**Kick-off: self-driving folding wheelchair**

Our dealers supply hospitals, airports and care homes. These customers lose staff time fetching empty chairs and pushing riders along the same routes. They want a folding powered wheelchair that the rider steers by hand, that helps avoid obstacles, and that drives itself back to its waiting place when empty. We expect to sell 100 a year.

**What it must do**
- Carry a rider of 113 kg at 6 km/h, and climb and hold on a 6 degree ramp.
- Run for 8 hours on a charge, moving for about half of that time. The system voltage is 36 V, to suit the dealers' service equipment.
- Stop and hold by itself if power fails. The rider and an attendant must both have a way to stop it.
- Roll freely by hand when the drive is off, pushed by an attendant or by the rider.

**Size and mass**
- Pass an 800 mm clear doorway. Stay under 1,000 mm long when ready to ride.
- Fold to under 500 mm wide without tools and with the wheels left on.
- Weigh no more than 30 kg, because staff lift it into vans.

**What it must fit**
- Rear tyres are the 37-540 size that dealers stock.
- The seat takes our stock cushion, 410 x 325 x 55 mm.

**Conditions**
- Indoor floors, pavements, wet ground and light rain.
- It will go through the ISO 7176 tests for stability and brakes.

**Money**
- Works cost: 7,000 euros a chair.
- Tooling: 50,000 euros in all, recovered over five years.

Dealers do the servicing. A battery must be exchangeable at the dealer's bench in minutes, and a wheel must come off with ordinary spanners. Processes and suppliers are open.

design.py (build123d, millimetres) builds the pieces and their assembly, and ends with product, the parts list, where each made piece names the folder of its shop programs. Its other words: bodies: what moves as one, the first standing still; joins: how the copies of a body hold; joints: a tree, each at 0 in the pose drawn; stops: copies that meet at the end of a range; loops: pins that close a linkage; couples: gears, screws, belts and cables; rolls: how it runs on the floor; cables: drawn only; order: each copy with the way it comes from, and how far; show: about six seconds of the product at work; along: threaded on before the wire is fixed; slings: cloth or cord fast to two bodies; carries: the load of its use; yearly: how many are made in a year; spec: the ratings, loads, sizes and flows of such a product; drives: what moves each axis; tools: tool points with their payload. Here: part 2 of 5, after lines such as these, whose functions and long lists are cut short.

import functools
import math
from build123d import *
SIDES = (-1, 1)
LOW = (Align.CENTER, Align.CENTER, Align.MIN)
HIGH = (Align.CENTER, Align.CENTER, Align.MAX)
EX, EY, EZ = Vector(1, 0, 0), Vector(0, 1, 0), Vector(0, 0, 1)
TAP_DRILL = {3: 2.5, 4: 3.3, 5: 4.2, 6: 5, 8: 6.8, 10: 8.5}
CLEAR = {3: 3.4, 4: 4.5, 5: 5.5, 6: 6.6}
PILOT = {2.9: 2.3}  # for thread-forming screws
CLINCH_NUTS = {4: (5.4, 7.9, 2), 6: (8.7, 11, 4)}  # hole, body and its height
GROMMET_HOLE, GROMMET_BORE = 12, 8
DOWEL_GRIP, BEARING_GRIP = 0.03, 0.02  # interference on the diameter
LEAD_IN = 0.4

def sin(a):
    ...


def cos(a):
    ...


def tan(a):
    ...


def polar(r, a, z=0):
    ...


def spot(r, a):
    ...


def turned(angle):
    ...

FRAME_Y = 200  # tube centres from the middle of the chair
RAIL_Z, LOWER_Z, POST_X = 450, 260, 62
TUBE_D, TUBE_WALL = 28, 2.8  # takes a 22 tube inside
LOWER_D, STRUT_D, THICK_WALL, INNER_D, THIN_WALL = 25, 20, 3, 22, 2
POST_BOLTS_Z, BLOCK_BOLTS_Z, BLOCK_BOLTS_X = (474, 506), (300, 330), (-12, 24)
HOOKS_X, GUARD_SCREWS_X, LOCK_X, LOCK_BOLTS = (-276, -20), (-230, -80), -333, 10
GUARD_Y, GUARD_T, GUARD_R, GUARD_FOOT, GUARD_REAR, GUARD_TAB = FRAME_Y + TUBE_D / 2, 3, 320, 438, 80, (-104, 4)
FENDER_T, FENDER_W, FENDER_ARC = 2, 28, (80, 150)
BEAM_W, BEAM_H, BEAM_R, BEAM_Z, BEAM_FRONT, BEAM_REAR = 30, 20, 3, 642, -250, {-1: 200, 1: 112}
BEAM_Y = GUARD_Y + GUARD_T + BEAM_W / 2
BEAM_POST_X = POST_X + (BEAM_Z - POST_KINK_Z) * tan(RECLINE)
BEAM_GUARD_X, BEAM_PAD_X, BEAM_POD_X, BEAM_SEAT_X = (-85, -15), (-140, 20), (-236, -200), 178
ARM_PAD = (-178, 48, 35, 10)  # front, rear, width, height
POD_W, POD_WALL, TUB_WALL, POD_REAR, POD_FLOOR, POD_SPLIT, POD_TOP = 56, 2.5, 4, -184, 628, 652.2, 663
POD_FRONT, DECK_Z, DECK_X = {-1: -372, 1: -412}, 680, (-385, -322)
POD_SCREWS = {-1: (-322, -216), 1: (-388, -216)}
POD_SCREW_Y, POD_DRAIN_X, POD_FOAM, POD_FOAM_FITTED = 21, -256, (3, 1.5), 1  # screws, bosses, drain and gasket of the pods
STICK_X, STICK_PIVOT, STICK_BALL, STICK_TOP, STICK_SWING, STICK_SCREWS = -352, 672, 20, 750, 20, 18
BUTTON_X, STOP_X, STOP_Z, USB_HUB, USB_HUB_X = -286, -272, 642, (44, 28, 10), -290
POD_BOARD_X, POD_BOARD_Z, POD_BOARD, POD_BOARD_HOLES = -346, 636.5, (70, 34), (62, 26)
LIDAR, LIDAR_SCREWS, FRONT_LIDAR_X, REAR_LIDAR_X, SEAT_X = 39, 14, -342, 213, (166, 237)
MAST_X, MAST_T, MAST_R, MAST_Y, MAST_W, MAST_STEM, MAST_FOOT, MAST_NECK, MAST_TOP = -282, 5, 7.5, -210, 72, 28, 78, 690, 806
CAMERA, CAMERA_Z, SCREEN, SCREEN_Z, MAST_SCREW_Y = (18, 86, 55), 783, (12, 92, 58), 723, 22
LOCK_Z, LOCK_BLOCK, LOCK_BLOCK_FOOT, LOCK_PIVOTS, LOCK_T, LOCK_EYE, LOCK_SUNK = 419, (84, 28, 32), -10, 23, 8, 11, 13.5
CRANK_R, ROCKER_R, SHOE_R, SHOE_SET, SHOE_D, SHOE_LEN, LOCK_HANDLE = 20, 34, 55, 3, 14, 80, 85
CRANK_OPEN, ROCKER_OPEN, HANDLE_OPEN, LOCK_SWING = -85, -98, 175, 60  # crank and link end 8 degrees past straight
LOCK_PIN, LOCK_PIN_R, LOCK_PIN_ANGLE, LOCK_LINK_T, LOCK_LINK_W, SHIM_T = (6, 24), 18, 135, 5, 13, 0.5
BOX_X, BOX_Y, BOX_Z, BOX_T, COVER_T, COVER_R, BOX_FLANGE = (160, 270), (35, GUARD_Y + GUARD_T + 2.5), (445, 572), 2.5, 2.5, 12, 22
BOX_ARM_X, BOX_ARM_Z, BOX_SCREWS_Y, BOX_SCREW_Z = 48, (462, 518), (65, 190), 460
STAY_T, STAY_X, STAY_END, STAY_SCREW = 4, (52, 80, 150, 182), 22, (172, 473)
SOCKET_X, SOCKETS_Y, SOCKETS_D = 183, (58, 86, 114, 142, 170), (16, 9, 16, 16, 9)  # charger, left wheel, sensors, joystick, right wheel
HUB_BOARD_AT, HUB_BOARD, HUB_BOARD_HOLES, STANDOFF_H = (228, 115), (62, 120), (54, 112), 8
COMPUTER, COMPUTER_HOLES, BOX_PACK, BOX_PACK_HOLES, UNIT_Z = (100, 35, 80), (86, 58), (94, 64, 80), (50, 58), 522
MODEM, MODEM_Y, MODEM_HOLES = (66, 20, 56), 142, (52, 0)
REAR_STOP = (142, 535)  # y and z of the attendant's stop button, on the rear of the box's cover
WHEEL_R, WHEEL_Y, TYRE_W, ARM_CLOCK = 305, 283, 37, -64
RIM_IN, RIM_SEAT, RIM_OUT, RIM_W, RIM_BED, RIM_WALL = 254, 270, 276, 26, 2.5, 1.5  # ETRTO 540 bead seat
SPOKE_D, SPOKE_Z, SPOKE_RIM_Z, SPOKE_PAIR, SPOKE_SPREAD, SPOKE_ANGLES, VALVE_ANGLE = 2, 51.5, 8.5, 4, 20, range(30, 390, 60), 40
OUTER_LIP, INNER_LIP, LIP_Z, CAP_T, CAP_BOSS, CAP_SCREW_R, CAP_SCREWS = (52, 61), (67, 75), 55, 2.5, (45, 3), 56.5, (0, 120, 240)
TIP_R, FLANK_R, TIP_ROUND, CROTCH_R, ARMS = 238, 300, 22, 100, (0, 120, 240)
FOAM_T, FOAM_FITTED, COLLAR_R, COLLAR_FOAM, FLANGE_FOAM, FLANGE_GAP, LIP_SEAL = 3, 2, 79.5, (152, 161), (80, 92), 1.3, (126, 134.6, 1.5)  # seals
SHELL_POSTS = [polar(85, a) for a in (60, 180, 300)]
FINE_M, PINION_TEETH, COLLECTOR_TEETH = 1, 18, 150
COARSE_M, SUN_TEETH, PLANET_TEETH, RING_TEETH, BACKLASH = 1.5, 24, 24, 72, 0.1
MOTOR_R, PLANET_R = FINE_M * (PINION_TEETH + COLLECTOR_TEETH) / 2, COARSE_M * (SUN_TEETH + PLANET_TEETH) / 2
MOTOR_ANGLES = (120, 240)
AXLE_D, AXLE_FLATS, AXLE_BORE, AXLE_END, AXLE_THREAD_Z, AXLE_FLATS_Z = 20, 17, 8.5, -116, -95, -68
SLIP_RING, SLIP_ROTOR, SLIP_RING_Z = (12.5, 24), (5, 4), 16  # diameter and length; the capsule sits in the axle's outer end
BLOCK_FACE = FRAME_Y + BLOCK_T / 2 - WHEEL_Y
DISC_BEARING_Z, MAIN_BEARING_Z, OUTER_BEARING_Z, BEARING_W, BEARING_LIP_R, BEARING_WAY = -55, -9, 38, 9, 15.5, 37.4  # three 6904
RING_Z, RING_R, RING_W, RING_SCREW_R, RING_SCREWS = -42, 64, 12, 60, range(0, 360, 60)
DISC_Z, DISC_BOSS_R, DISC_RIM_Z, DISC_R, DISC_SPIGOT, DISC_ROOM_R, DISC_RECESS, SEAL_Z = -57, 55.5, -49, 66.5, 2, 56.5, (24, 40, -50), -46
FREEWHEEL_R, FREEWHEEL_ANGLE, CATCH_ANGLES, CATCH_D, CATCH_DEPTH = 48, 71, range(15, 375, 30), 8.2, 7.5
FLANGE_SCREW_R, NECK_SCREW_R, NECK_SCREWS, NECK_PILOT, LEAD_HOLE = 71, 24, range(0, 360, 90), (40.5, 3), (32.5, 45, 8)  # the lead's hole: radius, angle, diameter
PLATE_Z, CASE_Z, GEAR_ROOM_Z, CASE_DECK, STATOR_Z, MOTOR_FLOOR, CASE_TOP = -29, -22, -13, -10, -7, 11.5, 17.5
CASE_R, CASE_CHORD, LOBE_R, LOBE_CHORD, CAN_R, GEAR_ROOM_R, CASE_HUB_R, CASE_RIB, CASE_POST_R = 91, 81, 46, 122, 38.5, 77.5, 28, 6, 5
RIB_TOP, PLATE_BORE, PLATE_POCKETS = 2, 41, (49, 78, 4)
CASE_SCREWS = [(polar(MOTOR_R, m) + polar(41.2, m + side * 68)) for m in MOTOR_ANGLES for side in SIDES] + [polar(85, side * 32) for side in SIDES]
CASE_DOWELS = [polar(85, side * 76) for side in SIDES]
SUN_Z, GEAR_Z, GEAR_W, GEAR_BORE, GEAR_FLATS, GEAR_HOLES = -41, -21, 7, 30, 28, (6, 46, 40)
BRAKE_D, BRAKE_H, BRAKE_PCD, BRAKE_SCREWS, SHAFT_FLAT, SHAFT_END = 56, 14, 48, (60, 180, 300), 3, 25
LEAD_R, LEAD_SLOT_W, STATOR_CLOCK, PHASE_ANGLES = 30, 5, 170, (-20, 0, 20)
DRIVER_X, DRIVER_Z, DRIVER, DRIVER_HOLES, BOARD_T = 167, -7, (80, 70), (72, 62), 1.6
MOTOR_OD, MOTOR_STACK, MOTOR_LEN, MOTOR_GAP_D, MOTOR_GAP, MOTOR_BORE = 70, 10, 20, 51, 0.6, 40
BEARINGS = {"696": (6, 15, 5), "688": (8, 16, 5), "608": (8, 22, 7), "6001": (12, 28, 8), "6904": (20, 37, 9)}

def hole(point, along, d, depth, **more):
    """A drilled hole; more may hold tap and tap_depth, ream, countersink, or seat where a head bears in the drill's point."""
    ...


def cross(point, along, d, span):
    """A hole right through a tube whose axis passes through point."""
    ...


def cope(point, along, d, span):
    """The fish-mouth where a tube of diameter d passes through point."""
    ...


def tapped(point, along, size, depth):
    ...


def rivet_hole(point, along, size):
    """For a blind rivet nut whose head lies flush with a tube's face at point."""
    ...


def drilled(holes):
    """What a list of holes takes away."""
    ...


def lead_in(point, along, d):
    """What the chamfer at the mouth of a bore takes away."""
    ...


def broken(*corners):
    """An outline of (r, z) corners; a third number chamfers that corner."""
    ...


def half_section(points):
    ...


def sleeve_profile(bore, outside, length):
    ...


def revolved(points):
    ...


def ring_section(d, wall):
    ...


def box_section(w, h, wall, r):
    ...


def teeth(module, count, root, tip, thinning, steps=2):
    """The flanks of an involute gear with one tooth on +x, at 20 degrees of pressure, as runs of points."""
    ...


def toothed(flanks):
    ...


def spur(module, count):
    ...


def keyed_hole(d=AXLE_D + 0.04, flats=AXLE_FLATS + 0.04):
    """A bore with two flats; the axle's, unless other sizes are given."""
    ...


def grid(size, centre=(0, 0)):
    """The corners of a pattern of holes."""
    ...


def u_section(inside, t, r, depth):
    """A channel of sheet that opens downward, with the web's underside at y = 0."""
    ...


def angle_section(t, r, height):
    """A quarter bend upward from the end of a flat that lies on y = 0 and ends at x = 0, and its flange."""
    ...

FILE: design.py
# ================================================================ side guards (origin on the axle, x to the rear, y up) and parking locks
GUARD_HOLES = [(POST_X, z, 6) for z in POST_BOLTS_Z] + [(x, RAIL_Z, 5) for x in GUARD_SCREWS_X] + [(x, BEAM_Z, 6) for x in BEAM_GUARD_X]


def guard_outline():
    with BuildSketch() as sketch:
        Circle(GUARD_R)
        with Locations((GUARD_TAB[0], GUARD_R - 40)):
            Rectangle(GUARD_TAB[1] - GUARD_TAB[0], BEAM_Z + 9 - WHEEL_R - GUARD_R + 40, align=(Align.MIN, Align.MIN))
        with Locations((GUARD_REAR, GUARD_FOOT - WHEEL_R)):
            Rectangle(2 * GUARD_R, GUARD_R, align=(Align.MAX, Align.MIN), mode=Mode.INTERSECT)
        fillet(sketch.vertices(), 6)
        for x, z, size in GUARD_HOLES:
            with Locations((x, z - WHEEL_R)):
                Circle(CLEAR[size] / 2, mode=Mode.SUBTRACT)
    return sketch.sketch


def make_side_guard():
    with BuildPart() as guard:
        extrude(guard_outline(), GUARD_T)
    return guard.part


def make_fender():
    with BuildPart() as fender:
        with BuildSketch(Plane.XZ):
            with Locations((GUARD_R - FENDER_T, 0)):
                Rectangle(FENDER_T, FENDER_W, align=(Align.MIN, Align.MIN))
        revolve(axis=Axis.Z, revolution_arc=FENDER_ARC[1] - FENDER_ARC[0])
    return fender.part


LOCK_SEATS = [hole((e * LOCK_PIVOTS, LOCK_BLOCK[1] / 2, 0), -EY, 8.1, LOCK_SUNK) for e in SIDES]  # the shoulder screws are tightened against their flat floors
LOCK_BLOCK_HOLES = [  # alike at both ends, so that one block serves both sides
    cope((0, 0, RAIL_Z - LOCK_Z), EX, TUBE_D, LOCK_BLOCK[0] + 16),
    *[tapped((e * LOCK_BOLTS, 0, LOCK_BLOCK_FOOT + LOCK_BLOCK[2]), -EZ, 6, 19) for e in SIDES],
    *[hole((e * LOCK_PIVOTS, LOCK_BLOCK[1] / 2, 0), -EY, TAP_DRILL[6], LOCK_BLOCK[1] + 5, tap=6, tap_depth=LOCK_BLOCK[1] + 2) for e in SIDES],
    *[dict(cross((e * (LOCK_PIVOTS - LOCK_PIN_R * cos(LOCK_PIN_ANGLE)), 0, LOCK_PIN_R * sin(LOCK_PIN_ANGLE)), EY, LOCK_PIN[0] - 0.2, LOCK_BLOCK[1]), ream=LOCK_PIN[0] - DOWEL_GRIP) for e in SIDES],
]


@functools.cache
def make_lock_block():
    """Its +y side faces the wheel."""
    with BuildPart() as block:
        with Locations((0, 0, LOCK_BLOCK_FOOT)):
            Box(*LOCK_BLOCK, align=LOW)
        add(drilled(LOCK_SEATS + LOCK_BLOCK_HOLES), mode=Mode.SUBTRACT)
    return block.part


def through_lever(point, size=None):
    """Tapped, or else the eye for a shoulder of 8."""
    point = Vector(point) + EZ * LOCK_T / 2
    return hole(point, -EZ, TAP_DRILL[size], LOCK_T + 5, tap=size, tap_depth=LOCK_T + 2) if size else hole(point, -EZ, 8.1, LOCK_T + 3)


LOCK_LEVER_HOLES = [through_lever((0, 0)), through_lever(spot(CRANK_R, CRANK_OPEN), 4), through_lever(spot(LOCK_HANDLE, HANDLE_OPEN), 6)]
LOCK_ROCKER_HOLES = [through_lever((0, 0)), through_lever(spot(ROCKER_R, ROCKER_OPEN), 4)]


def lock_lever_outline():
    """As released. The stop pin runs in the curved slot."""
    with BuildSketch() as sketch:
        Circle(LOCK_EYE)
        SlotArc(CenterArc((0, 0), LOCK_PIN_R, LOCK_PIN_ANGLE, -LOCK_SWING), 19)
        SlotCenterPoint(spot(CRANK_R / 2, CRANK_OPEN), spot(CRANK_R, CRANK_OPEN), LOCK_LINK_W)
        SlotCenterPoint(spot(LOCK_HANDLE / 2, HANDLE_OPEN), spot(LOCK_HANDLE, HANDLE_OPEN), 15)
        SlotArc(CenterArc((0, 0), LOCK_PIN_R, LOCK_PIN_ANGLE - 0.3, 0.6 - LOCK_SWING), LOCK_PIN[0] + 0.2, mode=Mode.SUBTRACT)
    return sketch.sketch


def make_lock_lever():
    with BuildPart() as lever:
        extrude(lock_lever_outline(), LOCK_T / 2, both=True)
        add(drilled(LOCK_LEVER_HOLES), mode=Mode.SUBTRACT)
    return lever.part


def lock_rocker_outline():
    """As released. The slot sets how deep the shoe bites."""
    with BuildSketch() as sketch:
        Circle(LOCK_EYE)
        SlotCenterPoint(spot(SHOE_R / 2, ROCKER_OPEN), spot(SHOE_R, ROCKER_OPEN), 16)
        with Locations(spot(SHOE_R, ROCKER_OPEN)):
            SlotCenterToCenter(2 * SHOE_SET, 18, rotation=ROCKER_OPEN + 90)
            SlotCenterToCenter(2 * SHOE_SET, CLEAR[6], rotation=ROCKER_OPEN + 90, mode=Mode.SUBTRACT)
    return sketch.sketch


def make_lock_rocker():
    with BuildPart() as rocker:
        extrude(lock_rocker_outline(), LOCK_T / 2, both=True)
        add(drilled(LOCK_ROCKER_HOLES), mode=Mode.SUBTRACT)
    return rocker.part


def upright_polar(r, a):
    return Vector(r * cos(a), 0, r * sin(a))


LEVER_AT, ROCKER_AT = (Vector(LOCK_X + e * LOCK_PIVOTS, 0, LOCK_Z) for e in SIDES)
CRANK_PIN, ROCKER_PIN = LEVER_AT + upright_polar(CRANK_R, CRANK_OPEN), ROCKER_AT + upright_polar(ROCKER_R, ROCKER_OPEN)


def lock_link_outline():
    length = (ROCKER_PIN - CRANK_PIN).length
    with BuildSketch() as sketch:
        SlotCenterPoint((length / 2, 0), (length, 0), LOCK_LINK_W + 2)
        with Locations((0, 0), (length, 0)):
            Circle(2.6, mode=Mode.SUBTRACT)
    return sketch.sketch


def make_lock_link():
    with BuildPart() as link:
        extrude(lock_link_outline(), LOCK_LINK_T / 2, both=True)
    return link.part


def make_ball_knob():
    with BuildPart() as knob:
        with Locations((0, 0, 8)):
            Sphere(10)
        Cylinder(12, 10, align=HIGH, mode=Mode.SUBTRACT)
        Cylinder(3, 11, align=LOW, mode=Mode.SUBTRACT)
    return knob.part


LOCK_SHOE = broken((0, 0), (SHOE_D / 2, 0, 0.3), (SHOE_D / 2, SHOE_LEN, 1.5), (0, SHOE_LEN))
LOCK_SHOE_HOLES = [tapped((0, 0, 0), EZ, 6, 14)]


def make_lock_shoe():
    with BuildPart() as shoe:
        revolve(half_section(LOCK_SHOE), Axis.Z)
        add(drilled(LOCK_SHOE_HOLES), mode=Mode.SUBTRACT)
    return shoe.part


# ================================================================ armrests (origin on the beam's axis, above the axle)
def beam_holes(s):
    return [
        *[h for x in (*BEAM_GUARD_X, BEAM_POST_X) for h in rivet_hole((x, -s * BEAM_W / 2, 0), EY * s, 6)],
        *[cross(EX * x, EZ, CLEAR[5], BEAM_H) for x in BEAM_PAD_X + BEAM_POD_X + (BEAM_SEAT_X,) * (s < 0)],
        *[hole((x, 0, -BEAM_H / 2 - 1), EZ, 10.5, 5) for x in BEAM_PAD_X],  # lets the screw's head in
        *[hole((x, 0, BEAM_H / 2 + 1), -EZ, 14, 5) for x in BEAM_POD_X],  # lets a nut or the lid's pillar in
        hole((BEAM_LEAD_X[s], 0, -BEAM_H / 2 - 1), EZ, GROMMET_HOLE, 5),  # the leads leave here
    ]


BEAM_LEAD_X = {-1: 135, 1: 66}


def make_arm_beam(s):
    with BuildPart() as beam:
        extrude(Plane.YZ.offset(BEAM_FRONT) * box_section(BEAM_W, BEAM_H, THIN_WALL, BEAM_R), BEAM_REAR[s] - BEAM_FRONT)
        add(drilled(beam_holes(s)), mode=Mode.SUBTRACT)
    return beam.part


def make_box_plug(w, h, deep):
    with BuildPart() as plug:
        with BuildSketch():
            RectangleRounded(w, h, BEAM_R)
        extrude(amount=4)
        chamfer(plug.edges().group_by(Axis.Z)[-1], 1)
        extrude(box_section(w - 2 * THIN_WALL, h - 2 * THIN_WALL, 2, 1), -deep)
    return plug.part


def make_post_saddle():
    """Origin on the back post's axis, which runs along y; it spaces the beam from the post."""
    with BuildPart() as saddle:
        with Locations((0, 0, 7)):
            Cylinder(9, GUARD_Y + GUARD_T - FRAME_Y - 7, align=LOW)
        Cylinder(INNER_D / 2, 30, rotation=(90, 0, 0), mode=Mode.SUBTRACT)
        Cylinder(CLEAR[6] / 2, 60, mode=Mode.SUBTRACT)
    return saddle.part


def make_arm_pad():
    front, rear, width, height = ARM_PAD
    with BuildPart() as pad:
        with BuildSketch():
            with Locations(((front + rear) / 2, 0)):
                RectangleRounded(rear - front, width, 10)
        extrude(amount=height)
        fillet(pad.edges().group_by(Axis.Z)[-1], 6)
        add(drilled([hole((x, 0, 0), EZ, 5, 7) for x in BEAM_PAD_X]), mode=Mode.SUBTRACT)
    return pad.part


def pod_plan(s, inset):
    with BuildSketch() as sketch:
        with Locations(((POD_FRONT[s] + POD_REAR) / 2, 0)):
            Rectangle(POD_REAR - POD_FRONT[s] - 2 * inset, POD_W - 2 * inset)
        fillet(sketch.vertices().group_by(Axis.X)[0], 24 - inset)
        fillet(sketch.vertices().group_by(Axis.X)[-1], 10 - inset)
    return sketch.sketch


def pod_body(s, inset):
    """The whole pod, inset from its skin: round at the nose, with a raised deck under the joystick."""
    floor, top, deck = POD_FLOOR - BEAM_Z + inset, POD_TOP - BEAM_Z - inset, DECK_Z - BEAM_Z - inset
    with BuildPart() as body:
        extrude(pod_plan(s, inset).moved(Pos(0, 0, floor)), (deck if s > 0 else top) - floor)
        if s > 0:
            with BuildSketch(Plane.XZ) as side:
                Polygon((POD_FRONT[s] - 10, floor - 5), (POD_REAR + 10, floor - 5), (POD_REAR + 10, top), (DECK_X[1] + 24, top), (DECK_X[1], deck), (DECK_X[0], deck), (POD_FRONT[s] - 10, deck - 12), align=None)
                fillet([v for v in side.vertices() if POD_FRONT[s] < v.X < POD_REAR], 18)
            extrude(amount=POD_W, both=True, mode=Mode.INTERSECT)
        upright = lambda f: abs(f.normal_at().Z) < 0.01
        rim = [e for f in body.faces() if upright(f) for e in f.edges() if e.bounding_box().min.Z > floor + 1]
        fillet(rim, 6 - inset)
        fillet(body.edges().group_by(Axis.Z)[0], 5 - inset)
    return body.part


def pod_screws(s):
    return [(x, side * POD_SCREW_Y) for x in POD_SCREWS[s] for side in SIDES]


def make_pod_tub(s):
    floor, split = POD_FLOOR - BEAM_Z, POD_SPLIT - BEAM_Z
    with BuildPart() as tub:
        add(pod_body(s, 0))
        add(pod_body(s, TUB_WALL), mode=Mode.SUBTRACT)
        with Locations((0, 0, split)):
            Box(1000, 100, 60, align=LOW, mode=Mode.SUBTRACT)
        with Locations(*[(x, y, floor + 2) for x, y in pod_screws(s)]):
            Cylinder(5, split - floor - 2, align=LOW)
        with Locations((POD_REAR, 0, -BEAM_H / 2)):
            Box(20, BEAM_W + 0.6, 2 * BEAM_H, align=LOW, mode=Mode.SUBTRACT)
        holes = [hole((x, 0, floor), EZ, CLEAR[5], 15) for x in BEAM_POD_X]
        holes += [h for x, y in pod_screws(s) for h in (hole((x, y, floor), EZ, 6.6, split - floor - 3), hole((x, y, floor), EZ, 3.3, 40))]
        if s > 0:
            with Locations(*[(x, y, floor + 1) for x, y in grid(POD_BOARD_HOLES, (POD_BOARD_X, 0))]):
                Cylinder(3.5, POD_BOARD_Z - POD_FLOOR - 1, align=LOW)
            with Locations((STOP_X + 5, 5 - POD_W / 2, floor + 2)):
                Box(76, 6, split - floor - 2, align=LOW)  # makes up for the stop button's hole in the other wall
            holes += [hole((x, y, POD_BOARD_Z - BEAM_Z), -EZ, PILOT[2.9], 7) for x, y in grid(POD_BOARD_HOLES, (POD_BOARD_X, 0))]
            holes += [hole((STOP_X, POD_W / 2, STOP_Z - BEAM_Z), -EY, 16.2, 6), hole((POD_DRAIN_X, 0, floor), EZ, 3, 5)]  # stop button and drain
        else:
            holes += [hole((FRONT_LIDAR_X, y, floor), EZ, d, 5) for y, d in ((-LIDAR_SCREWS, CLEAR[3]), (0, 8), (LIDAR_SCREWS, CLEAR[3]))]
        add(drilled(holes), mode=Mode.SUBTRACT)
    return tub.part


LID_HOLE = (MAST_X - 26, 10)  # for the leads of camera and screen


def pod_gasket_outline(s=1):
    return pod_plan(s, 0) - pod_plan(s, POD_FOAM[0])


def make_pod_gasket(s=1):
    with BuildPart() as gasket:
        extrude(pod_gasket_outline(s), POD_FOAM[1], dir=EZ)
    return gasket.part


def make_pod_lid(s):
    split, top, deck = POD_SPLIT - BEAM_Z, POD_TOP - BEAM_Z, DECK_Z - BEAM_Z
    with BuildPart() as lid:
        add(pod_body(s, 0))
        add(pod_body(s, POD_WALL), mode=Mode.SUBTRACT)
        with Locations((0, 0, split)):
            Box(1000, 100, 60, align=HIGH, mode=Mode.SUBTRACT)
        for x, y in pod_screws(s):
            with Locations((x, y, split)):
                Cylinder(3.8, deck - split, align=LOW)
        add(pod_body(s, 0), mode=Mode.INTERSECT)
        holes = [hole((x, y, split), EZ, PILOT[2.9], 8) for x, y in pod_screws(s)]
        extrude((pod_plan(s, -1) - pod_plan(s, POD_FOAM[0])).moved(Pos(0, 0, split)), POD_FOAM_FITTED, dir=EZ, mode=Mode.SUBTRACT)  # room for the gasket
        if s > 0:
            holes += [hole((STICK_X, 0, deck), -EZ, 2 * STICK_BALL + 1, 5), hole((BUTTON_X, 0, top + 1), -EZ, 12.2, 6)]
            holes += [hole((x, y, deck), -EZ, CLEAR[3], 5) for x, y in grid((2 * STICK_SCREWS,) * 2, (STICK_X, 0))]
        else:
            with Locations(*[(x, 0, top - 1) for x in BEAM_POD_X]):
                Cylinder(6.5, top - 1 + BEAM_H / 2 - THIN_WALL, align=HIGH)  # the mast's bolts clamp through these pillars
            holes += [hole((x, 0, top), -EZ, CLEAR[5], 40) for x in BEAM_POD_X]
            holes += [hole((*LID_HOLE, top), -EZ, GROMMET_HOLE, 5), hole((*LID_HOLE, top), -EZ, GROMMET_HOLE + 5, POD_WALL - THIN_WALL)]
        add(drilled(holes), mode=Mode.SUBTRACT)
    return lid.part


def make_lidar_seat():
    """Caps the left beam and carries the rear lidar."""
    x0, x1 = SEAT_X
    with BuildPart() as seat:
        with BuildSketch(Plane.XY.offset(-BEAM_H / 2 - 3)):
            with Locations(((x0 + x1) / 2, 0)):
                RectangleRounded(x1 - x0, BEAM_W + 6, 4)
        extrude(amount=BEAM_H + 6)
        with BuildSketch(Plane.XY.offset(-BEAM_H / 2 - 14)):
            with Locations((REAR_LIDAR_X, 0)):
                RectangleRounded(2 * (x1 - REAR_LIDAR_X), 48, 10)
        extrude(amount=BEAM_H + 17)
        fillet(seat.edges().group_by(Axis.Z)[0], 3)
        with BuildSketch(Plane.YZ.offset(x0)):
            RectangleRounded(BEAM_W + 0.5, BEAM_H + 0.5, BEAM_R)
        extrude(amount=BEAM_REAR[-1] - x0, mode=Mode.SUBTRACT)
        with Locations((BEAM_REAR[-1], 0, 0)):
            Box(x1 - BEAM_REAR[-1] - 4, 17, 16, align=(Align.MIN, Align.CENTER, Align.CENTER), mode=Mode.SUBTRACT)
        holes = [cross(EX * BEAM_SEAT_X, EZ, CLEAR[5], 30), hole((REAR_LIDAR_X, 0, 0), EZ, 8, 20)]
        for side in SIDES:
            holes += [hole((REAR_LIDAR_X, side * LIDAR_SCREWS, -30), EZ, 6.6, 40), hole((REAR_LIDAR_X, side * LIDAR_SCREWS, 0), EZ, CLEAR[3], 20)]
        add(drilled(holes), mode=Mode.SUBTRACT)
    return seat.part


MAST_BEND = MAST_T + MAST_R


def mast_outline():
    """The upright part seen from behind: x across the chair from the stem, y up from the pod's top."""
    off, neck, top = MAST_Y + BEAM_Y, MAST_NECK - POD_TOP, MAST_TOP - POD_TOP
    left, right = -MAST_STEM / 2, off + MAST_W / 2
    with BuildSketch() as sketch:
        Polygon((left, MAST_BEND), (-left, MAST_BEND), (-left, neck - 6), (right, neck + 12), (right, top), (left, top), align=None)
        fillet([v for v in sketch.vertices() if v.Y > MAST_BEND + 1], 5)
        with Locations(*[(off + side * MAST_SCREW_Y, z - POD_TOP) for side in SIDES for z in (CAMERA_Z, SCREEN_Z)]):
            Circle(1.8, mode=Mode.SUBTRACT)
    return sketch.sketch


def mast_foot_outline():
    with BuildSketch() as sketch:
        with Locations((MAST_BEND, 0)):
            Rectangle(MAST_FOOT, MAST_STEM, align=(Align.MIN, Align.CENTER))
        fillet(sketch.vertices().group_by(Axis.X)[-1], 5)
        with Locations(*[(x - MAST_X, 0) for x in BEAM_POD_X]):
            Circle(CLEAR[5] / 2, mode=Mode.SUBTRACT)
    return sketch.sketch


def make_mast():
    with BuildPart() as mast:
        extrude(mast_foot_outline(), MAST_T, dir=EZ)
        extrude(Plane((MAST_BEND, 0, 0), -EX, EY) * angle_section(MAST_T, MAST_R, MAST_BEND + 1), MAST_STEM / 2, both=True)
        extrude(Plane.YZ * mast_outline(), MAST_T, dir=EX)
    return mast.part


def make_camera():
    """Its back lies on x = 0 and it looks along -x."""
    with BuildPart() as camera:
        with BuildSketch(Plane.YZ):
            RectangleRounded(*CAMERA[1:], 6)
        extrude(amount=-CAMERA[0])
        fillet(camera.edges().group_by(Axis.X)[0], 2.5)
        add(drilled([hole((0, side * MAST_SCREW_Y, 0), -EX, 3, 7) for side in SIDES]), mode=Mode.SUBTRACT)
    return camera.part


def make_camera_lens():
    return revolved(broken((0, 0), (5, 0), (5, 1.2, 0.4), (0, 1.2)))


def make_screen():
    """Its back lies on x = 0 and it faces the rider."""
    with BuildPart() as screen:
        with BuildSketch(Plane.YZ):
            RectangleRounded(*SCREEN[1:], 7)
        extrude(amount=SCREEN[0])
        fillet(screen.edges().group_by(Axis.X)[-1], 2)
        with BuildSketch(Plane.YZ.offset(SCREEN[0])):
            RectangleRounded(SCREEN[1] - 12, SCREEN[2] - 10, 2)
        extrude(amount=-0.5, mode=Mode.SUBTRACT)
        add(drilled([hole((0, side * MAST_SCREW_Y, 0), EX, 3, 7) for side in SIDES]), mode=Mode.SUBTRACT)
    return screen.part


@functools.cache
def make_lidar():
    with BuildPart() as lidar:
        with BuildSketch():
            RectangleRounded(LIDAR, LIDAR, 7)
        extrude(amount=18)
        Cylinder(LIDAR / 2 - 1.5, 33, align=LOW)
        fillet(lidar.edges().group_by(Axis.Z)[-1], 2.5)
        add(drilled([hole((0, side * LIDAR_SCREWS, 0), EZ, 3, 7) for side in SIDES]), mode=Mode.SUBTRACT)
    return lidar.part


STICK_FLANGE = DECK_Z - POD_WALL - STICK_PIVOT


def make_joystick_base():
    """Origin at the lever's pivot."""
    with BuildPart() as base:
        with BuildSketch(Plane.XY.offset(STICK_FLANGE)):
            RectangleRounded(43, 43, 3)
        extrude(amount=-28)
        Sphere(STICK_BALL + 0.1, mode=Mode.SUBTRACT)
        add(drilled([hole((x, y, STICK_FLANGE), -EZ, 3, 8) for x, y in grid((2 * STICK_SCREWS,) * 2)]), mode=Mode.SUBTRACT)
    return base.part


def make_joystick_lever():
    top = STICK_TOP - STICK_PIVOT
    with BuildPart() as lever:
        with BuildSketch(Plane.XZ):
            with BuildLine():
                RadiusArc((0, -STICK_BALL), spot(STICK_BALL, 40), -STICK_BALL)
                Polyline(spot(STICK_BALL, 40), (5, 32), (3.5, 36), (3.5, top - 36))
                ThreePointArc((3.5, top - 36), (10, top - 22), (11, top - 11))
                RadiusArc((11, top - 11), (0, top), -11)
                Line((0, top), (0, -STICK_BALL))
            make_face()
        revolve(axis=Axis.Z)
    return lever.part


def make_power_button():
    return revolved(broken((0, 3), (4.5, 3, 0.5), (4.5, 1.5), (7, 1.5, 0.6), (7, 0), (6, 0), (6, -14, 0.5), (0, -14)))


def make_stop_body():
    with BuildPart() as body:
        revolve(half_section(broken((6.7, 5), (10, 5, 1), (10, 0), (8, 0), (8, -9.5), (7.5, -9.5), (7.5, -28), (0, -28), (0, -1), (6.7, -1))), Axis.Z)
    return body.part


def make_stop_head():
    with BuildPart() as head:
        revolve(half_section([(0, 3), (6.6, 3), (6.6, 10), (13, 10), (13, 21), (0, 21)]), Axis.Z)
        fillet(head.edges().group_by(Axis.Z)[-1], 6)
    return head.part


def make_panel_nut(d):
    with BuildPart() as nut:
        with BuildSketch():
            RegularPolygon(d / 2 + 1.5, 6, major_radius=False)
            Circle(d / 2, mode=Mode.SUBTRACT)
        extrude(amount=3)
    return nut.part


def make_usb_hub():
    with BuildPart() as hub:
        with BuildSketch():
            RectangleRounded(*USB_HUB[:2], 3)
        extrude(amount=USB_HUB[2])
    return hub.part


def board_outline(size, holes):
    with BuildSketch() as sketch:
        RectangleRounded(*size, 3)
        with Locations(*grid(holes)):
            Circle(1.6, mode=Mode.SUBTRACT)
    return sketch.sketch


@functools.cache
def make_board(size, holes):
    with BuildPart() as board:
        extrude(board_outline(size, holes), BOARD_T)
    return board.part


# ================================================================ computer box (origin under the middle of its floor)
BOX = Vector(sum(BOX_X) / 2, sum(BOX_Y) / 2, BOX_Z[0])
BOX_L, BOX_W, BOX_H, BOX_BEND = BOX_X[1] - BOX_X[0], BOX_Y[1] - BOX_Y[0], BOX_Z[1] - BOX_Z[0], 2 * BOX_T
HUB_BOARD_SPOTS = grid(HUB_BOARD_HOLES, (HUB_BOARD_AT[0] - BOX.X, HUB_BOARD_AT[1] - BOX.Y))
UNIT_SPOTS = {s: grid(holes, (0, UNIT_Z - BOX.Z)) for s, holes in zip(SIDES, (BOX_PACK_HOLES, COMPUTER_HOLES))}
MODEM_SPOTS = grid(MODEM_HOLES, (0, MODEM_Y - BOX.Y))
COVER_SCREW_SPOTS = [(y - BOX.Y, BOX_SCREW_Z - BOX.Z) for y in BOX_SCREWS_Y]


def chassis_floor():
    with BuildSketch() as sketch:
        Rectangle(BOX_L - 2 * BOX_BEND, BOX_W - 2 * BOX_BEND)
        for y, d in zip(SOCKETS_Y, SOCKETS_D):
            with Locations((SOCKET_X - BOX.X, y - BOX.Y)):
                Circle(d / 2 + 0.1, mode=Mode.SUBTRACT)  # GX16 and M9
        with Locations(*HUB_BOARD_SPOTS):
            Circle(2.1, mode=Mode.SUBTRACT)
    return sketch.sketch


def chassis_wall(s):
    """Above the bend; the right wall reaches forward to the rear tube."""
    foot, half, arm = BOX_L / 2 - BOX_BEND, BOX_L / 2 + COVER_T, BOX_ARM_X - BOX.X
    low, high = (z - BOX.Z for z in BOX_ARM_Z)
    front = [(-half, high + 30), (arm, high), (arm, low), (-foot, low)] if s > 0 else [(-half, BOX_BEND + 1), (-foot, BOX_BEND + 1)]
    with BuildSketch() as sketch:
        Polygon((foot, BOX_BEND), (foot, BOX_BEND + 1), (half, BOX_BEND + 1), (half, BOX_H), (-half, BOX_H), *front, (-foot, BOX_BEND), align=None)
        fillet(sketch.vertices().group_by(Axis.Y)[-1], COVER_R + COVER_T)
        with Locations(*UNIT_SPOTS[s]):
            Circle(CLEAR[3] / 2, mode=Mode.SUBTRACT)
        if s > 0:
            fillet(sketch.vertices().group_by(Axis.X)[0], 6)
            with Locations(*[(POST_X - BOX.X, z - BOX.Z) for z in POST_BOLTS_Z]):
                Circle(CLEAR[6] / 2, mode=Mode.SUBTRACT)
        else:
            with Locations((STAY_SCREW[0] - BOX.X, STAY_SCREW[1] - BOX.Z)):
                Circle(CLINCH_NUTS[6][0] / 2, mode=Mode.SUBTRACT)
    return sketch.sketch


def chassis_flange():
    with BuildSketch() as sketch:
        with Locations((0, BOX_BEND)):
            Rectangle(BOX_W - 2 * BOX_BEND, BOX_FLANGE - BOX_BEND, align=(Align.CENTER, Align.MIN))
        with Locations(*COVER_SCREW_SPOTS):
            Circle(CLINCH_NUTS[4][0] / 2, mode=Mode.SUBTRACT)
    return sketch.sketch


def make_box_chassis():
    bend = angle_section(BOX_T, BOX_T, BOX_BEND + 0.5)
    with BuildPart() as chassis:
        extrude(chassis_floor(), BOX_T, dir=EZ)
        for s in SIDES:
            extrude(Plane((0, s * (BOX_W / 2 - BOX_BEND), 0), EY * s, EX * s) * bend, BOX_L / 2 - BOX_BEND, both=True)
            extrude(Plane((0, s * BOX_W / 2, 0), EX, -EY) * chassis_wall(s), BOX_T, dir=EY * -s)
            extrude(Plane((s * (BOX_L / 2 - BOX_BEND), 0, 0), EX * s, EY * -s) * bend, BOX_W / 2 - BOX_BEND, both=True)
            extrude(Plane.YZ.offset(s * BOX_L / 2) * chassis_flange(), BOX_T, dir=EX * -s)
    return chassis.part


COVER_W, COVER_FOOT = BOX_W - 2 * BOX_T - 0.6, 3
BOX_FOAM, BOX_FOAM_SQUEEZE = 4.4, 1.2  # width of the gaskets


def cover_cutouts():
    with BuildSketch() as sketch:
        with Locations(*COVER_SCREW_SPOTS):
            Circle(CLEAR[4] / 2)
    return sketch.sketch


def box_gasket_outline():
    """Stuck to each wall, under the cover's edge; the chassis' lower corners stay open as drains."""
    inset = BOX_FOAM - BOX_FOAM_SQUEEZE
    top = BOX_H - COVER_T - inset
    return u_section(BOX_L - 2 * inset, BOX_FOAM, COVER_R - inset, top - BOX_BEND - 1).moved(Pos(0, top))


def make_box_gasket():
    with BuildPart() as gasket:
        extrude(box_gasket_outline(), FOAM_T, dir=EZ)
    return gasket.part


def make_box_cover():
    """Plastic, so that the modem's antennas work through it. It has no vents: the computer is cooled through the chassis."""
    with BuildPart() as cover:
        extrude(Plane((0, 0, BOX_H - COVER_T), EX, -EY) * u_section(BOX_L, COVER_T, COVER_R, BOX_H - COVER_T - COVER_FOOT), COVER_W / 2, both=True)
        extrude(Plane.YZ * cover_cutouts(), BOX_L, both=True, mode=Mode.SUBTRACT)
        add(drilled([hole((x, y, BOX_H), -EZ, CLEAR[3], COVER_T) for x, y in MODEM_SPOTS]), mode=Mode.SUBTRACT)
        add(drilled([hole((BOX_L / 2 + COVER_T, REAR_STOP[0] - BOX.Y, REAR_STOP[1] - BOX.Z), -EX, 16.2, COVER_T + 1)]), mode=Mode.SUBTRACT)
    return cover.part


# The stay props the box's left wall from the inboard side of the rear tube
STAY_PATH = [Vector(x, y - STAY_T / 2) for x, y in zip(STAY_X, (FRAME_Y - TUBE_D / 2,) * 2 + (BOX_Y[0],) * 2)]
STAY_WAY, STAY_R, STAY_H = (STAY_PATH[2] - STAY_PATH[1]).normalized(), 1.5 * STAY_T, BOX_ARM_Z[1] - BOX_ARM_Z[0]
STAY_ANGLE = STAY_WAY.get_angle(EX)
STAY_RUN = STAY_R * tan(STAY_ANGLE / 2)
STAY_WEB = (STAY_PATH[2] - STAY_PATH[1]).length - 2 * STAY_RUN


def make_box_stay():
    with BuildPart() as stay:
        with BuildSketch():
            with BuildLine():
                FilletPolyline(*STAY_PATH, radius=STAY_R)
            trace(line_width=STAY_T)
        extrude(amount=STAY_H, dir=EZ)
        with BuildSketch(Plane(STAY_PATH[1] + STAY_WAY * STAY_RUN, STAY_WAY, STAY_WAY.cross(EZ))):
            Polygon((0, STAY_H), (STAY_WEB, STAY_END), (2 * STAY_WEB, STAY_END), (2 * STAY_WEB, STAY_H + 1), (0, STAY_H + 1), align=None)
        extrude(amount=STAY_H, both=True, mode=Mode.SUBTRACT)
        bolts = [(POST_X, STAY_PATH[0].Y, z) for z in POST_BOLTS_Z] + [(STAY_SCREW[0], STAY_PATH[-1].Y, STAY_SCREW[1])]
        add(drilled([cross((x, y, z - BOX_ARM_Z[0]), EY, CLEAR[6], STAY_T) for x, y, z in bolts]), mode=Mode.SUBTRACT)
    return stay.part


def make_cased_unit(size, holes, fins=0):
    """A cased unit whose base lies on y = 0, with M3 threads in it."""
    with BuildPart() as unit:
        with BuildSketch(Plane.XZ):
            RectangleRounded(size[0], size[2], 4)
        extrude(amount=size[1])
        if fins:
            with Locations((0, -size[1], 0)):
                with GridLocations(8, 0, fins + 1, 1):
                    Box(4, 8, size[2], mode=Mode.SUBTRACT)
        add(drilled([hole((x, 0, z), -EY, 3, 7) for x, z in grid(holes)]), mode=Mode.SUBTRACT)
    return unit.part


def make_socket(d):
    """Its flange lies under the floor, at z = 0; the plug comes from below."""
    r = d / 2
    return revolved(broken((0, 11), (r - 2, 11), (r - 2, 7), (r, 7, 0.4), (r, 0), (r + 1.5, 0), (r + 1.5, -2), (r, -2), (r, -8, 0.4), (r - 1.8, -8), (r - 1.8, -1), (0, -1)))

def make_cable_plug(d):
    r = d / 2
    return revolved(broken((0, -1), (r - 1.9, -1), (r - 1.9, -8), (r, -8), (r, -2.5), (r + 1.5, -2.5, 0.5), (r + 1.5, -12, 0.5), (r, -12), (r - 0.5, -28), (0.65 * r, -34), (0, -34)))


def make_socket_cap():
    return revolved(broken((0, -8.5), (8, -8.5), (8, -2.5), (9.5, -2.5, 0.5), (9.5, -11, 1), (0, -11)))


def make_standoff():
    with BuildPart() as standoff:
        extrude(ring_section(4.2, 0.6), STANDOFF_H)
    return standoff.part


# ================================================================ motor wheel: axle and gears
AXLE_THREAD, AXLE_COLLAR_D, AXLE_JOURNAL_D, CLIP_GROOVE, CLIP_T = (16, 1.5), 25, 19.97, (19, 1.3), 1.2  # DIN 471
COLLAR_Z, AXLE_TOP, SLIP_SEAT = (DISC_BEARING_Z + BEARING_W, SUN_Z - 1.5), OUTER_BEARING_Z + BEARING_W, SLIP_RING[0] + 0.1
GROOVES_Z = (MAIN_BEARING_Z + BEARING_W, OUTER_BEARING_Z - CLIP_GROOVE[1])  # a circlip backs each wheel bearing
CLIPS_Z = (GROOVES_Z[0], OUTER_BEARING_Z - CLIP_T)
AXLE = broken(
    (AXLE_BORE / 2, AXLE_END), (AXLE_THREAD[0] / 2, AXLE_END, 1), (AXLE_THREAD[0] / 2, AXLE_THREAD_Z), (AXLE_D / 2, AXLE_THREAD_Z, 0.5),
    (AXLE_D / 2, COLLAR_Z[0]), (AXLE_COLLAR_D / 2, COLLAR_Z[0]), (AXLE_COLLAR_D / 2, COLLAR_Z[1]), (AXLE_JOURNAL_D / 2, COLLAR_Z[1]),
    *[(d / 2, z + up) for z in GROOVES_Z for d, up in ((AXLE_JOURNAL_D, 0), (CLIP_GROOVE[0], 0), CLIP_GROOVE, (AXLE_JOURNAL_D, CLIP_GROOVE[1]))],
    (AXLE_JOURNAL_D / 2, AXLE_TOP, 0.5), (SLIP_SEAT / 2, AXLE_TOP), (SLIP_SEAT / 2, SLIP_RING_Z), (AXLE_BORE / 2, SLIP_RING_Z),
)


def make_axle():
    """It carries no torque; the flats hold it while its nut is tightened."""
    with BuildPart() as axle:
        revolve(half_section(AXLE), Axis.Z)
        with Locations(*[(side * (AXLE_FLATS / 2 + 2), 0, AXLE_THREAD_Z) for side in SIDES]):
            Box(4, AXLE_D, AXLE_FLATS_Z - AXLE_THREAD_Z, align=LOW, mode=Mode.SUBTRACT)
    return axle.part


AXLE_WASHER = (17, 30.7, 3.4)
AXLE_SPACER = sleeve_profile(AXLE_D + 0.5, 25, DISC_BEARING_Z - BLOCK_FACE)


def make_axle_spacer():
    return revolved(AXLE_SPACER)


def pitch_tip(module, count):
    return module * (count / 2 + 1)


def cut_teeth(blank, module, count, z0, z1):
    """A turned blank with the gaps hobbed between z0 and z1."""
    with BuildPart() as gear:
        revolve(half_section(blank), Axis.Z)
        with Locations((0, 0, z0)):
            Cylinder(pitch_tip(module, count) + 1, z1 - z0, align=LOW, mode=Mode.SUBTRACT)
        extrude(spur(module, count).moved(Pos(0, 0, z0)), z1 - z0, dir=EZ)
    return gear.part


def bored(part, d, z0, z1):
    """A plain bore with a lead-in at both ends."""
    with BuildPart() as piece:
        add(part)
        revolve(half_section([(0, z0), (d / 2 + LEAD_IN, z0), (d / 2, z0 + LEAD_IN), (d / 2, z1 - LEAD_IN), (d / 2 + LEAD_IN, z1), (0, z1)]), Axis.Z, mode=Mode.SUBTRACT)
    return piece.part


SUN_TEETH_Z, SUN_TOP, SUN_BORE, SUN_SEAT = (SUN_Z, PLATE_Z - 0.5), GEAR_Z + GEAR_W, 23, GEAR_BORE + 0.05
SUN_BLANK = broken((0, SUN_Z), (pitch_tip(COARSE_M, SUN_TEETH), SUN_Z), (pitch_tip(COARSE_M, SUN_TEETH), SUN_TEETH_Z[1]), (16, SUN_TEETH_Z[1]), (16, GEAR_Z),
                   (SUN_SEAT / 2, GEAR_Z), (SUN_SEAT / 2, SUN_TOP, 0.4), (0, SUN_TOP))  # 0.05 tight in the collecting gear


@functools.cache
def make_sun_gear():
    with BuildPart() as sun:
        add(bored(cut_teeth(SUN_BLANK, COARSE_M, SUN_TEETH, *SUN_TEETH_Z), SUN_BORE, SUN_Z, SUN_TOP))
        with Locations(*[(side * (GEAR_FLATS / 2 + 2), 0, GEAR_Z) for side in SIDES]):
            Box(4, GEAR_BORE, GEAR_W, align=LOW, mode=Mode.SUBTRACT)  # the flats carry the torque
    return sun.part


PLANET_W, PLANET_PLAY, PIN_ROOT, PIN_COLLAR, PIN_D, THRUST_WASHER, E_CLIP = 12, 0.1, (16, 6.7), (20, 1), 7.995, (8, 21, 1), (6, 12, 0.7)  # the pin is 8 h5
PLANET_Z = PLATE_Z - PIN_COLLAR[1] - PLANET_PLAY - PLANET_W
NEEDLE_Z, THRUST_Z = PLANET_Z + PLANET_W / 2, PLANET_Z - PLANET_PLAY - THRUST_WASHER[2]
PIN_GROOVE = (THRUST_Z - E_CLIP[2] - 0.05, THRUST_Z)
PIN_END, PIN_TOP = PIN_GROOVE[0] - 1.25, PLATE_Z + PIN_ROOT[1]
PIN_SEATS = [(PIN_D, PIN_END, PLATE_Z - PIN_COLLAR[1]), (PIN_ROOT[0], PLATE_Z, PIN_TOP)]  # ground: diameter and ends
PLANET_PIN = broken(
    (0, PIN_END), (PIN_D / 2, PIN_END, 0.3), (PIN_D / 2, PIN_GROOVE[0]), *[(E_CLIP[0] / 2, z) for z in PIN_GROOVE], (PIN_D / 2, PIN_GROOVE[1]),
    (PIN_D / 2, PLATE_Z - PIN_COLLAR[1]), (PIN_COLLAR[0] / 2, PLATE_Z - PIN_COLLAR[1]), (PIN_COLLAR[0] / 2, PLATE_Z), (PIN_ROOT[0] / 2, PLATE_Z), (PIN_ROOT[0] / 2, PIN_TOP, 0.4), (0, PIN_TOP),
)
PLANET_BORE = 11.985  # 12 N6, for an HK0810
PLANET_BLANK = [(0, 0), (pitch_tip(COARSE_M, PLANET_TEETH), 0), (pitch_tip(COARSE_M, PLANET_TEETH), PLANET_W), (0, PLANET_W)]


def make_planet_pin():
    """Its thick root is pressed into the carrier plate up to the collar, which is the planet's thrust face."""
    return revolved(PLANET_PIN)


@functools.cache
def make_planet_gear():
    with BuildPart() as planet:
        extrude(spur(COARSE_M, PLANET_TEETH), PLANET_W, dir=EZ)
    return bored(planet.part, PLANET_BORE, 0, PLANET_W)


GEAR_KEY = (GEAR_BORE, GEAR_FLATS + 0.04)
GEAR_LIGHTENING = [polar(GEAR_HOLES[1], k * 360 / GEAR_HOLES[0]) for k in range(GEAR_HOLES[0])]


@functools.cache
def make_collecting_gear():
    with BuildPart() as gear:
        extrude(spur(FINE_M, COLLECTOR_TEETH), GEAR_W, dir=EZ)
        with Locations(*GEAR_LIGHTENING):
            Cylinder(GEAR_HOLES[2] / 2, GEAR_W, align=LOW, mode=Mode.SUBTRACT)
        extrude(keyed_hole(*GEAR_KEY), GEAR_W, dir=EZ, mode=Mode.SUBTRACT)
    return gear.part


RING_TIP_R = COARSE_M * RING_TEETH / 2 - 1.25
RING_BLANK = broken((RING_TIP_R, 0), (RING_R - 0.06, 0, 0.5), (RING_R - 0.06, RING_W, 0.3), (RING_TIP_R, RING_W))
RING_HOLES = [hole(polar(RING_SCREW_R, a + 180 / RING_TEETH), EZ, TAP_DRILL[4], RING_W + 4, tap=4, tap_depth=RING_W + 2) for a in RING_SCREWS]


def ring_flanks(steps=2):
    return teeth(COARSE_M, RING_TEETH, RING_TIP_R, COARSE_M * (RING_TEETH / 2 + 1.25), -BACKLASH, steps)


@functools.cache
def make_ring_gear():
    """A gap lies on +x."""
    with BuildPart() as ring:
        revolve(half_section([(0, 0), *RING_BLANK[1:-1], (0, RING_W)]), Axis.Z)
        extrude(toothed(ring_flanks()), RING_W, dir=EZ, mode=Mode.SUBTRACT)
        add(drilled(RING_HOLES), mode=Mode.SUBTRACT)
    return ring.part


WHEEL_SEAT, SEAL_GROOVE_D, DISC_TOP, DISC_FLOOR = (BEARINGS["6904"][1] - BEARING_GRIP) / 2, LIP_SEAL[0] + 0.6, RING_Z + DISC_SPIGOT, DISC_BEARING_Z + BEARING_W
REACTION_DISC = broken(
    (BEARING_LIP_R, DISC_Z), (DISC_BOSS_R, DISC_Z, 0.5), (DISC_BOSS_R, DISC_RIM_Z), (DISC_R, DISC_RIM_Z, 0.3),
    (DISC_R, SEAL_Z), (SEAL_GROOVE_D / 2, SEAL_Z), (SEAL_GROOVE_D / 2, SEAL_Z + LIP_SEAL[2]), (DISC_R, SEAL_Z + LIP_SEAL[2]),
    (DISC_R, DISC_TOP, 0.5), (RING_R, DISC_TOP, 0.3), (RING_R, RING_Z), (DISC_ROOM_R, RING_Z), (DISC_ROOM_R, DISC_FLOOR),
    (WHEEL_SEAT, DISC_FLOOR, 0.5), (WHEEL_SEAT, DISC_BEARING_Z), (BEARING_LIP_R, DISC_BEARING_Z),
)
DISC_HOLES = [
    *[hole(polar(FREEWHEEL_R, a, DISC_Z), EZ, CATCH_D, CATCH_DEPTH, countersink=CATCH_D + 1) for a in CATCH_ANGLES],
    *[hole(polar(RING_SCREW_R, a, DISC_RIM_Z), EZ, CLEAR[4], RING_Z - DISC_RIM_Z + 1) for a in RING_SCREWS],
]


@functools.cache
def make_reaction_disc():
    """It carries the ring gear and closes the gear room. The plunger drops into the next of its twelve holes."""
    inner, outer, floor = DISC_RECESS
    with BuildPart() as disc:
        revolve(half_section(REACTION_DISC), Axis.Z)
        extrude(ring_section(2 * outer, outer - inner).moved(Pos(0, 0, DISC_Z)), floor - DISC_Z, dir=EZ, mode=Mode.SUBTRACT)
        add(drilled(DISC_HOLES), mode=Mode.SUBTRACT)
    return disc.part


PINION_Z, ROTOR_Z, ROTOR_HUB_Z = (GEAR_Z - 0.5, GEAR_ROOM_Z), (STATOR_Z - 2, STATOR_Z + MOTOR_STACK + 2), STATOR_Z - 3
PINION_SEATS = [(6, CASE_Z - 4.8, CASE_Z), (10.03, ROTOR_HUB_Z, ROTOR_Z[1] + 1), (8, MOTOR_FLOOR, SHAFT_END)]  # ground: diameter and ends
PINION_BLANK = broken(
    (0, CASE_Z - 4.8), (3, CASE_Z - 4.8, 0.3), (3, CASE_Z), (4.2, CASE_Z), (4.2, PINION_Z[0]), (pitch_tip(FINE_M, PINION_TEETH), PINION_Z[0]),
    (pitch_tip(FINE_M, PINION_TEETH), PINION_Z[1]), (6.5, PINION_Z[1]), (6.5, ROTOR_HUB_Z), (5.015, ROTOR_HUB_Z), (5.015, ROTOR_Z[1]),  # 0.03 tight in the hub
    (4.8, ROTOR_Z[1] + 1), (4.8, MOTOR_FLOOR), (4, MOTOR_FLOOR), (4, SHAFT_END, 0.4), (0, SHAFT_END),
)
SHAFT_FLAT_Z = CASE_TOP + 0.5


@functools.cache
def make_pinion_shaft():
    with BuildPart() as shaft:
        add(cut_teeth(PINION_BLANK, FINE_M, PINION_TEETH, *PINION_Z))
        with Locations((SHAFT_FLAT + 1, 0, SHAFT_FLAT_Z)):
            Box(2, 8, SHAFT_END - SHAFT_FLAT_Z, align=LOW, mode=Mode.SUBTRACT)  # drives the brake
    return shaft.part


ROTOR_HUB = broken((5, ROTOR_HUB_Z, 0.4), (21.5, ROTOR_HUB_Z, 0.3), (21.5, ROTOR_Z[0]), (MOTOR_BORE / 2 - 0.02, ROTOR_Z[0]), (MOTOR_BORE / 2 - 0.02, ROTOR_Z[1], 0.5), (5, ROTOR_Z[1], 0.4))


def make_rotor_hub():
    return revolved(ROTOR_HUB)


# ================================================================ motor wheel: case and carrier
MOTOR_SPOTS = [polar(MOTOR_R, a) for a in MOTOR_ANGLES]
BRAKE_SPOTS = [polar(MOTOR_R, m) + polar(BRAKE_PCD / 2, m + a) for m in MOTOR_ANGLES for a in BRAKE_SCREWS]
HALL_SPOTS = [polar(MOTOR_R, m) + polar(LEAD_R + 0.5, m + STATOR_CLOCK) for m in MOTOR_ANGLES]
STATOR_TOP, HUB_RECESS_R, HUB_RECESS_Z = STATOR_Z + MOTOR_STACK, 16, -12
NECK_SPOTS = [polar(NECK_SCREW_R, a) for a in NECK_SCREWS]
FLANGE_SPOTS, FLANGE_DOWELS = ([polar(FLANGE_SCREW_R, a) for a in angles] for angles in (SPOKE_ANGLES, MOTOR_ANGLES))
HUB_BORES = [  # diameter and floor: the outer flange's pilot, the way in, the seat of the 6904, its relief, the axle
    (NECK_PILOT[0], CASE_TOP - NECK_PILOT[1] - 0.5), (BEARING_WAY, MAIN_BEARING_Z + BEARING_W + 1), (2 * WHEEL_SEAT, MAIN_BEARING_Z), (2 * BEARING_LIP_R, MAIN_BEARING_Z - 0.5), (AXLE_D + 2, HUB_RECESS_Z),
]


def case_outline():
    with BuildSketch() as sketch:
        Circle(CASE_R)
        with Locations(*MOTOR_SPOTS):
            Circle(LOBE_R)
        with Locations((CASE_CHORD, 0), *[turned(a) * Pos(LOBE_CHORD + 1, 0) for a in MOTOR_ANGLES]):
            Rectangle(20, 120, align=(Align.MIN, Align.CENTER), mode=Mode.SUBTRACT)
        fillet(sketch.vertices().filter_by(lambda v: abs(Vector(v).length - CASE_R) < 0.01 and v.X < CASE_CHORD - 1), 10)
    return sketch.sketch


def case_towers():
    """What stands at full height above the deck: the hub, the two motor cans and the three posts."""
    with BuildSketch() as sketch:
        Circle(CASE_HUB_R)
        with Locations(*MOTOR_SPOTS):
            Circle(CAN_R)
        with Locations(*SHELL_POSTS):
            Circle(CASE_POST_R)
    return sketch.sketch


def case_ribs():
    """The towers and the ribs between them, with the mill's radius in each corner."""
    with BuildSketch() as sketch:
        add(case_towers())
        for end in MOTOR_SPOTS + SHELL_POSTS:
            SlotCenterPoint(end / 2, end, CASE_RIB)
        fillet(sketch.vertices().filter_by(lambda v: min(abs(abs(Vector(v).cross(e.normalized()).Z) - CASE_RIB / 2) for e in MOTOR_SPOTS + SHELL_POSTS) < 0.01), 5.5)
    return sketch.sketch


def lead_slots():
    with BuildSketch() as sketch:
        for m in MOTOR_ANGLES:
            SlotArc(CenterArc(polar(MOTOR_R, m), LEAD_R + 0.5, m + PHASE_ANGLES[0], PHASE_ANGLES[-1] - PHASE_ANGLES[0]), LEAD_SLOT_W)
    return sketch.sketch


CASE_TOP_HOLES = [
    *[hole(p + EZ * CASE_TOP, -EZ, TAP_DRILL[3], 9, tap=3, tap_depth=7) for p in BRAKE_SPOTS],
    *[hole(p + EZ * CASE_TOP, -EZ, LEAD_SLOT_W, 8) for p in HALL_SPOTS],
    *[tapped(p + EZ * CASE_TOP, -EZ, 4, 10) for p in SHELL_POSTS],
    *[tapped(p + EZ * CASE_TOP, -EZ, 4, 11) for p in NECK_SPOTS],
]
CASE_FOOT_HOLES = [
    *[hole(p + EZ * CASE_Z, EZ, TAP_DRILL[4], 15, tap=4, tap_depth=13.5) for p in CASE_SCREWS],
    *[hole(p + EZ * CASE_Z, EZ, 3.8, 15, ream=4 - DOWEL_GRIP) for p in CASE_DOWELS],
    *[tapped(p + EZ * CASE_Z, EZ, 4, 10) for p in SHELL_POSTS],
]
MOTOR_BORES = [(MOTOR_OD + 0.05, STATOR_TOP), (MOTOR_OD - 2, MOTOR_FLOOR), (16, MOTOR_FLOOR + 5.1), (12.5, CASE_TOP)]  # diameter and end: stator, windings, 688 with its float, shaft
CASE_MOUTHS = [(MOTOR_BORES[0][0], CASE_Z), (MOTOR_BORES[2][0], MOTOR_FLOOR)]


@functools.cache
def make_motor_case():
    with BuildPart() as case:
        extrude(case_outline().moved(Pos(0, 0, CASE_Z)), CASE_DECK - CASE_Z, dir=EZ)
        extrude(case_ribs().moved(Pos(0, 0, CASE_DECK)), RIB_TOP - CASE_DECK, dir=EZ)
        extrude(case_towers().moved(Pos(0, 0, RIB_TOP)), CASE_TOP - RIB_TOP, dir=EZ)
        with Locations((0, 0, CASE_Z)):
            Cylinder(GEAR_ROOM_R, GEAR_ROOM_Z - CASE_Z, align=LOW, mode=Mode.SUBTRACT)
            Cylinder(HUB_RECESS_R, HUB_RECESS_Z - CASE_Z, align=LOW, mode=Mode.SUBTRACT)
            with Locations(*MOTOR_SPOTS):
                for d, end in MOTOR_BORES:
                    Cylinder(d / 2, end - CASE_Z, align=LOW, mode=Mode.SUBTRACT)
        extrude(lead_slots().moved(Pos(0, 0, MOTOR_FLOOR)), CASE_TOP - MOTOR_FLOOR, dir=EZ, mode=Mode.SUBTRACT)
        with Locations((0, 0, CASE_TOP)):
            for d, floor in HUB_BORES:
                Cylinder(d / 2, CASE_TOP - floor, align=HIGH, mode=Mode.SUBTRACT)
        add(drilled(CASE_TOP_HOLES + CASE_FOOT_HOLES), mode=Mode.SUBTRACT)
        add([lead_in(p + EZ * z, EZ, d) for p in MOTOR_SPOTS for d, z in CASE_MOUTHS], mode=Mode.SUBTRACT)
    return case.part


PLATE_T, FLANGE_SCREW_SUNK = CASE_Z - PLATE_Z, 0.2
PLATE_TOP_HOLES = [
    *[hole(polar(PLANET_R, a, CASE_Z), -EZ, PIN_ROOT[0] - 0.5, PLATE_T + 4, ream=PIN_ROOT[0] - DOWEL_GRIP) for a in ARMS],
    *[hole(p + EZ * CASE_Z, -EZ, 3.8, PLATE_T + 3, ream=4) for p in CASE_DOWELS + FLANGE_DOWELS],
    *[hole(p + EZ * CASE_Z, -EZ, CLEAR[4], PLATE_T + 3, countersink=9 + 2 * FLANGE_SCREW_SUNK) for p in FLANGE_SPOTS],
    *[hole(p + EZ * CASE_Z, -EZ, CLEAR[4], PLATE_T + 3) for p in SHELL_POSTS],
]
PLATE_FOOT_HOLES = [hole(p + EZ * PLATE_Z, EZ, CLEAR[4], PLATE_T + 3, countersink=9) for p in CASE_SCREWS]
PLATE_SEATS = [(15, 5), (11, 5.5)]  # diameter and depth: the 696 and the relief under it


def plate_pockets():
    """Lightening on the gear side, between the planet pins and the rim."""
    inner, outer, _ = PLATE_POCKETS
    with BuildSketch() as sketch:
        Circle(outer)
        with Locations(*MOTOR_SPOTS):
            Circle(32)
        Circle(inner, mode=Mode.SUBTRACT)
        for a in MOTOR_ANGLES:
            with Locations(turned(a)):
                Rectangle(2 * LOBE_CHORD, 22, align=(Align.MIN, Align.CENTER), mode=Mode.SUBTRACT)
        with Locations(*FLANGE_SPOTS):
            Circle(7.5, mode=Mode.SUBTRACT)  # bosses for the drive flange's screws
        offset(amount=-6)
        offset(amount=6)  # the mill's radius in the corners
    return sketch.sketch


@functools.cache
def make_carrier_plate():
    with BuildPart() as plate:
        extrude(case_outline().moved(Pos(0, 0, PLATE_Z)), PLATE_T, dir=EZ)
        extrude(plate_pockets().moved(Pos(0, 0, CASE_Z)), PLATE_POCKETS[2], dir=-EZ, mode=Mode.SUBTRACT)
        with Locations((0, 0, CASE_Z)):
            Cylinder(PLATE_BORE / 2, PLATE_T, align=HIGH, mode=Mode.SUBTRACT)
            with Locations(*MOTOR_SPOTS):
                for d, depth in PLATE_SEATS:
                    Cylinder(d / 2, depth, align=HIGH, mode=Mode.SUBTRACT)
        add(drilled(PLATE_TOP_HOLES + PLATE_FOOT_HOLES), mode=Mode.SUBTRACT)
        add([lead_in(p + EZ * CASE_Z, -EZ, PLATE_SEATS[0][0]) for p in MOTOR_SPOTS], mode=Mode.SUBTRACT)
    return plate.part


# ================================================================ motor wheel: flanges, spokes and rim
def spoke_line(start, end):
    """A spoke from its seat in the flange to the inside of the rim: its seat, direction and free length."""
    return start, (end - start).normalized(), (end - start).length


OUTER_SPOKES = [spoke_line(polar(OUTER_LIP[0] + 1.5, a, SPOKE_Z), polar(RIM_IN, a, SPOKE_RIM_Z)) for a in SPOKE_ANGLES]
INNER_SPOKES = [spoke_line(polar(INNER_LIP[0] + 1.5, a + side * SPOKE_PAIR, -SPOKE_Z), polar(RIM_IN, a + side * SPOKE_SPREAD, -SPOKE_RIM_Z)) for a in SPOKE_ANGLES for side in SIDES]
NIPPLE_SEAT, NIPPLE_LEN, SPOKE_THREAD, SPOKE_SEAT_D, NIPPLE_SEAT_D = 2.8, 12, 9, 4.2, 7


def spoke_seats(spokes):
    return [h for seat, way, _ in spokes for h in (hole(seat - way * 4, way, SPOKE_SEAT_D, 4, seat=True), hole(seat - way, way, 2.3, 12))]


DRIVE_FLANGE = broken((INNER_LIP[0], -LIP_Z, 0.5), (INNER_LIP[1], -LIP_Z, 0.5), (INNER_LIP[1], PLATE_Z, 0.3), (INNER_LIP[0], PLATE_Z, 0.3))
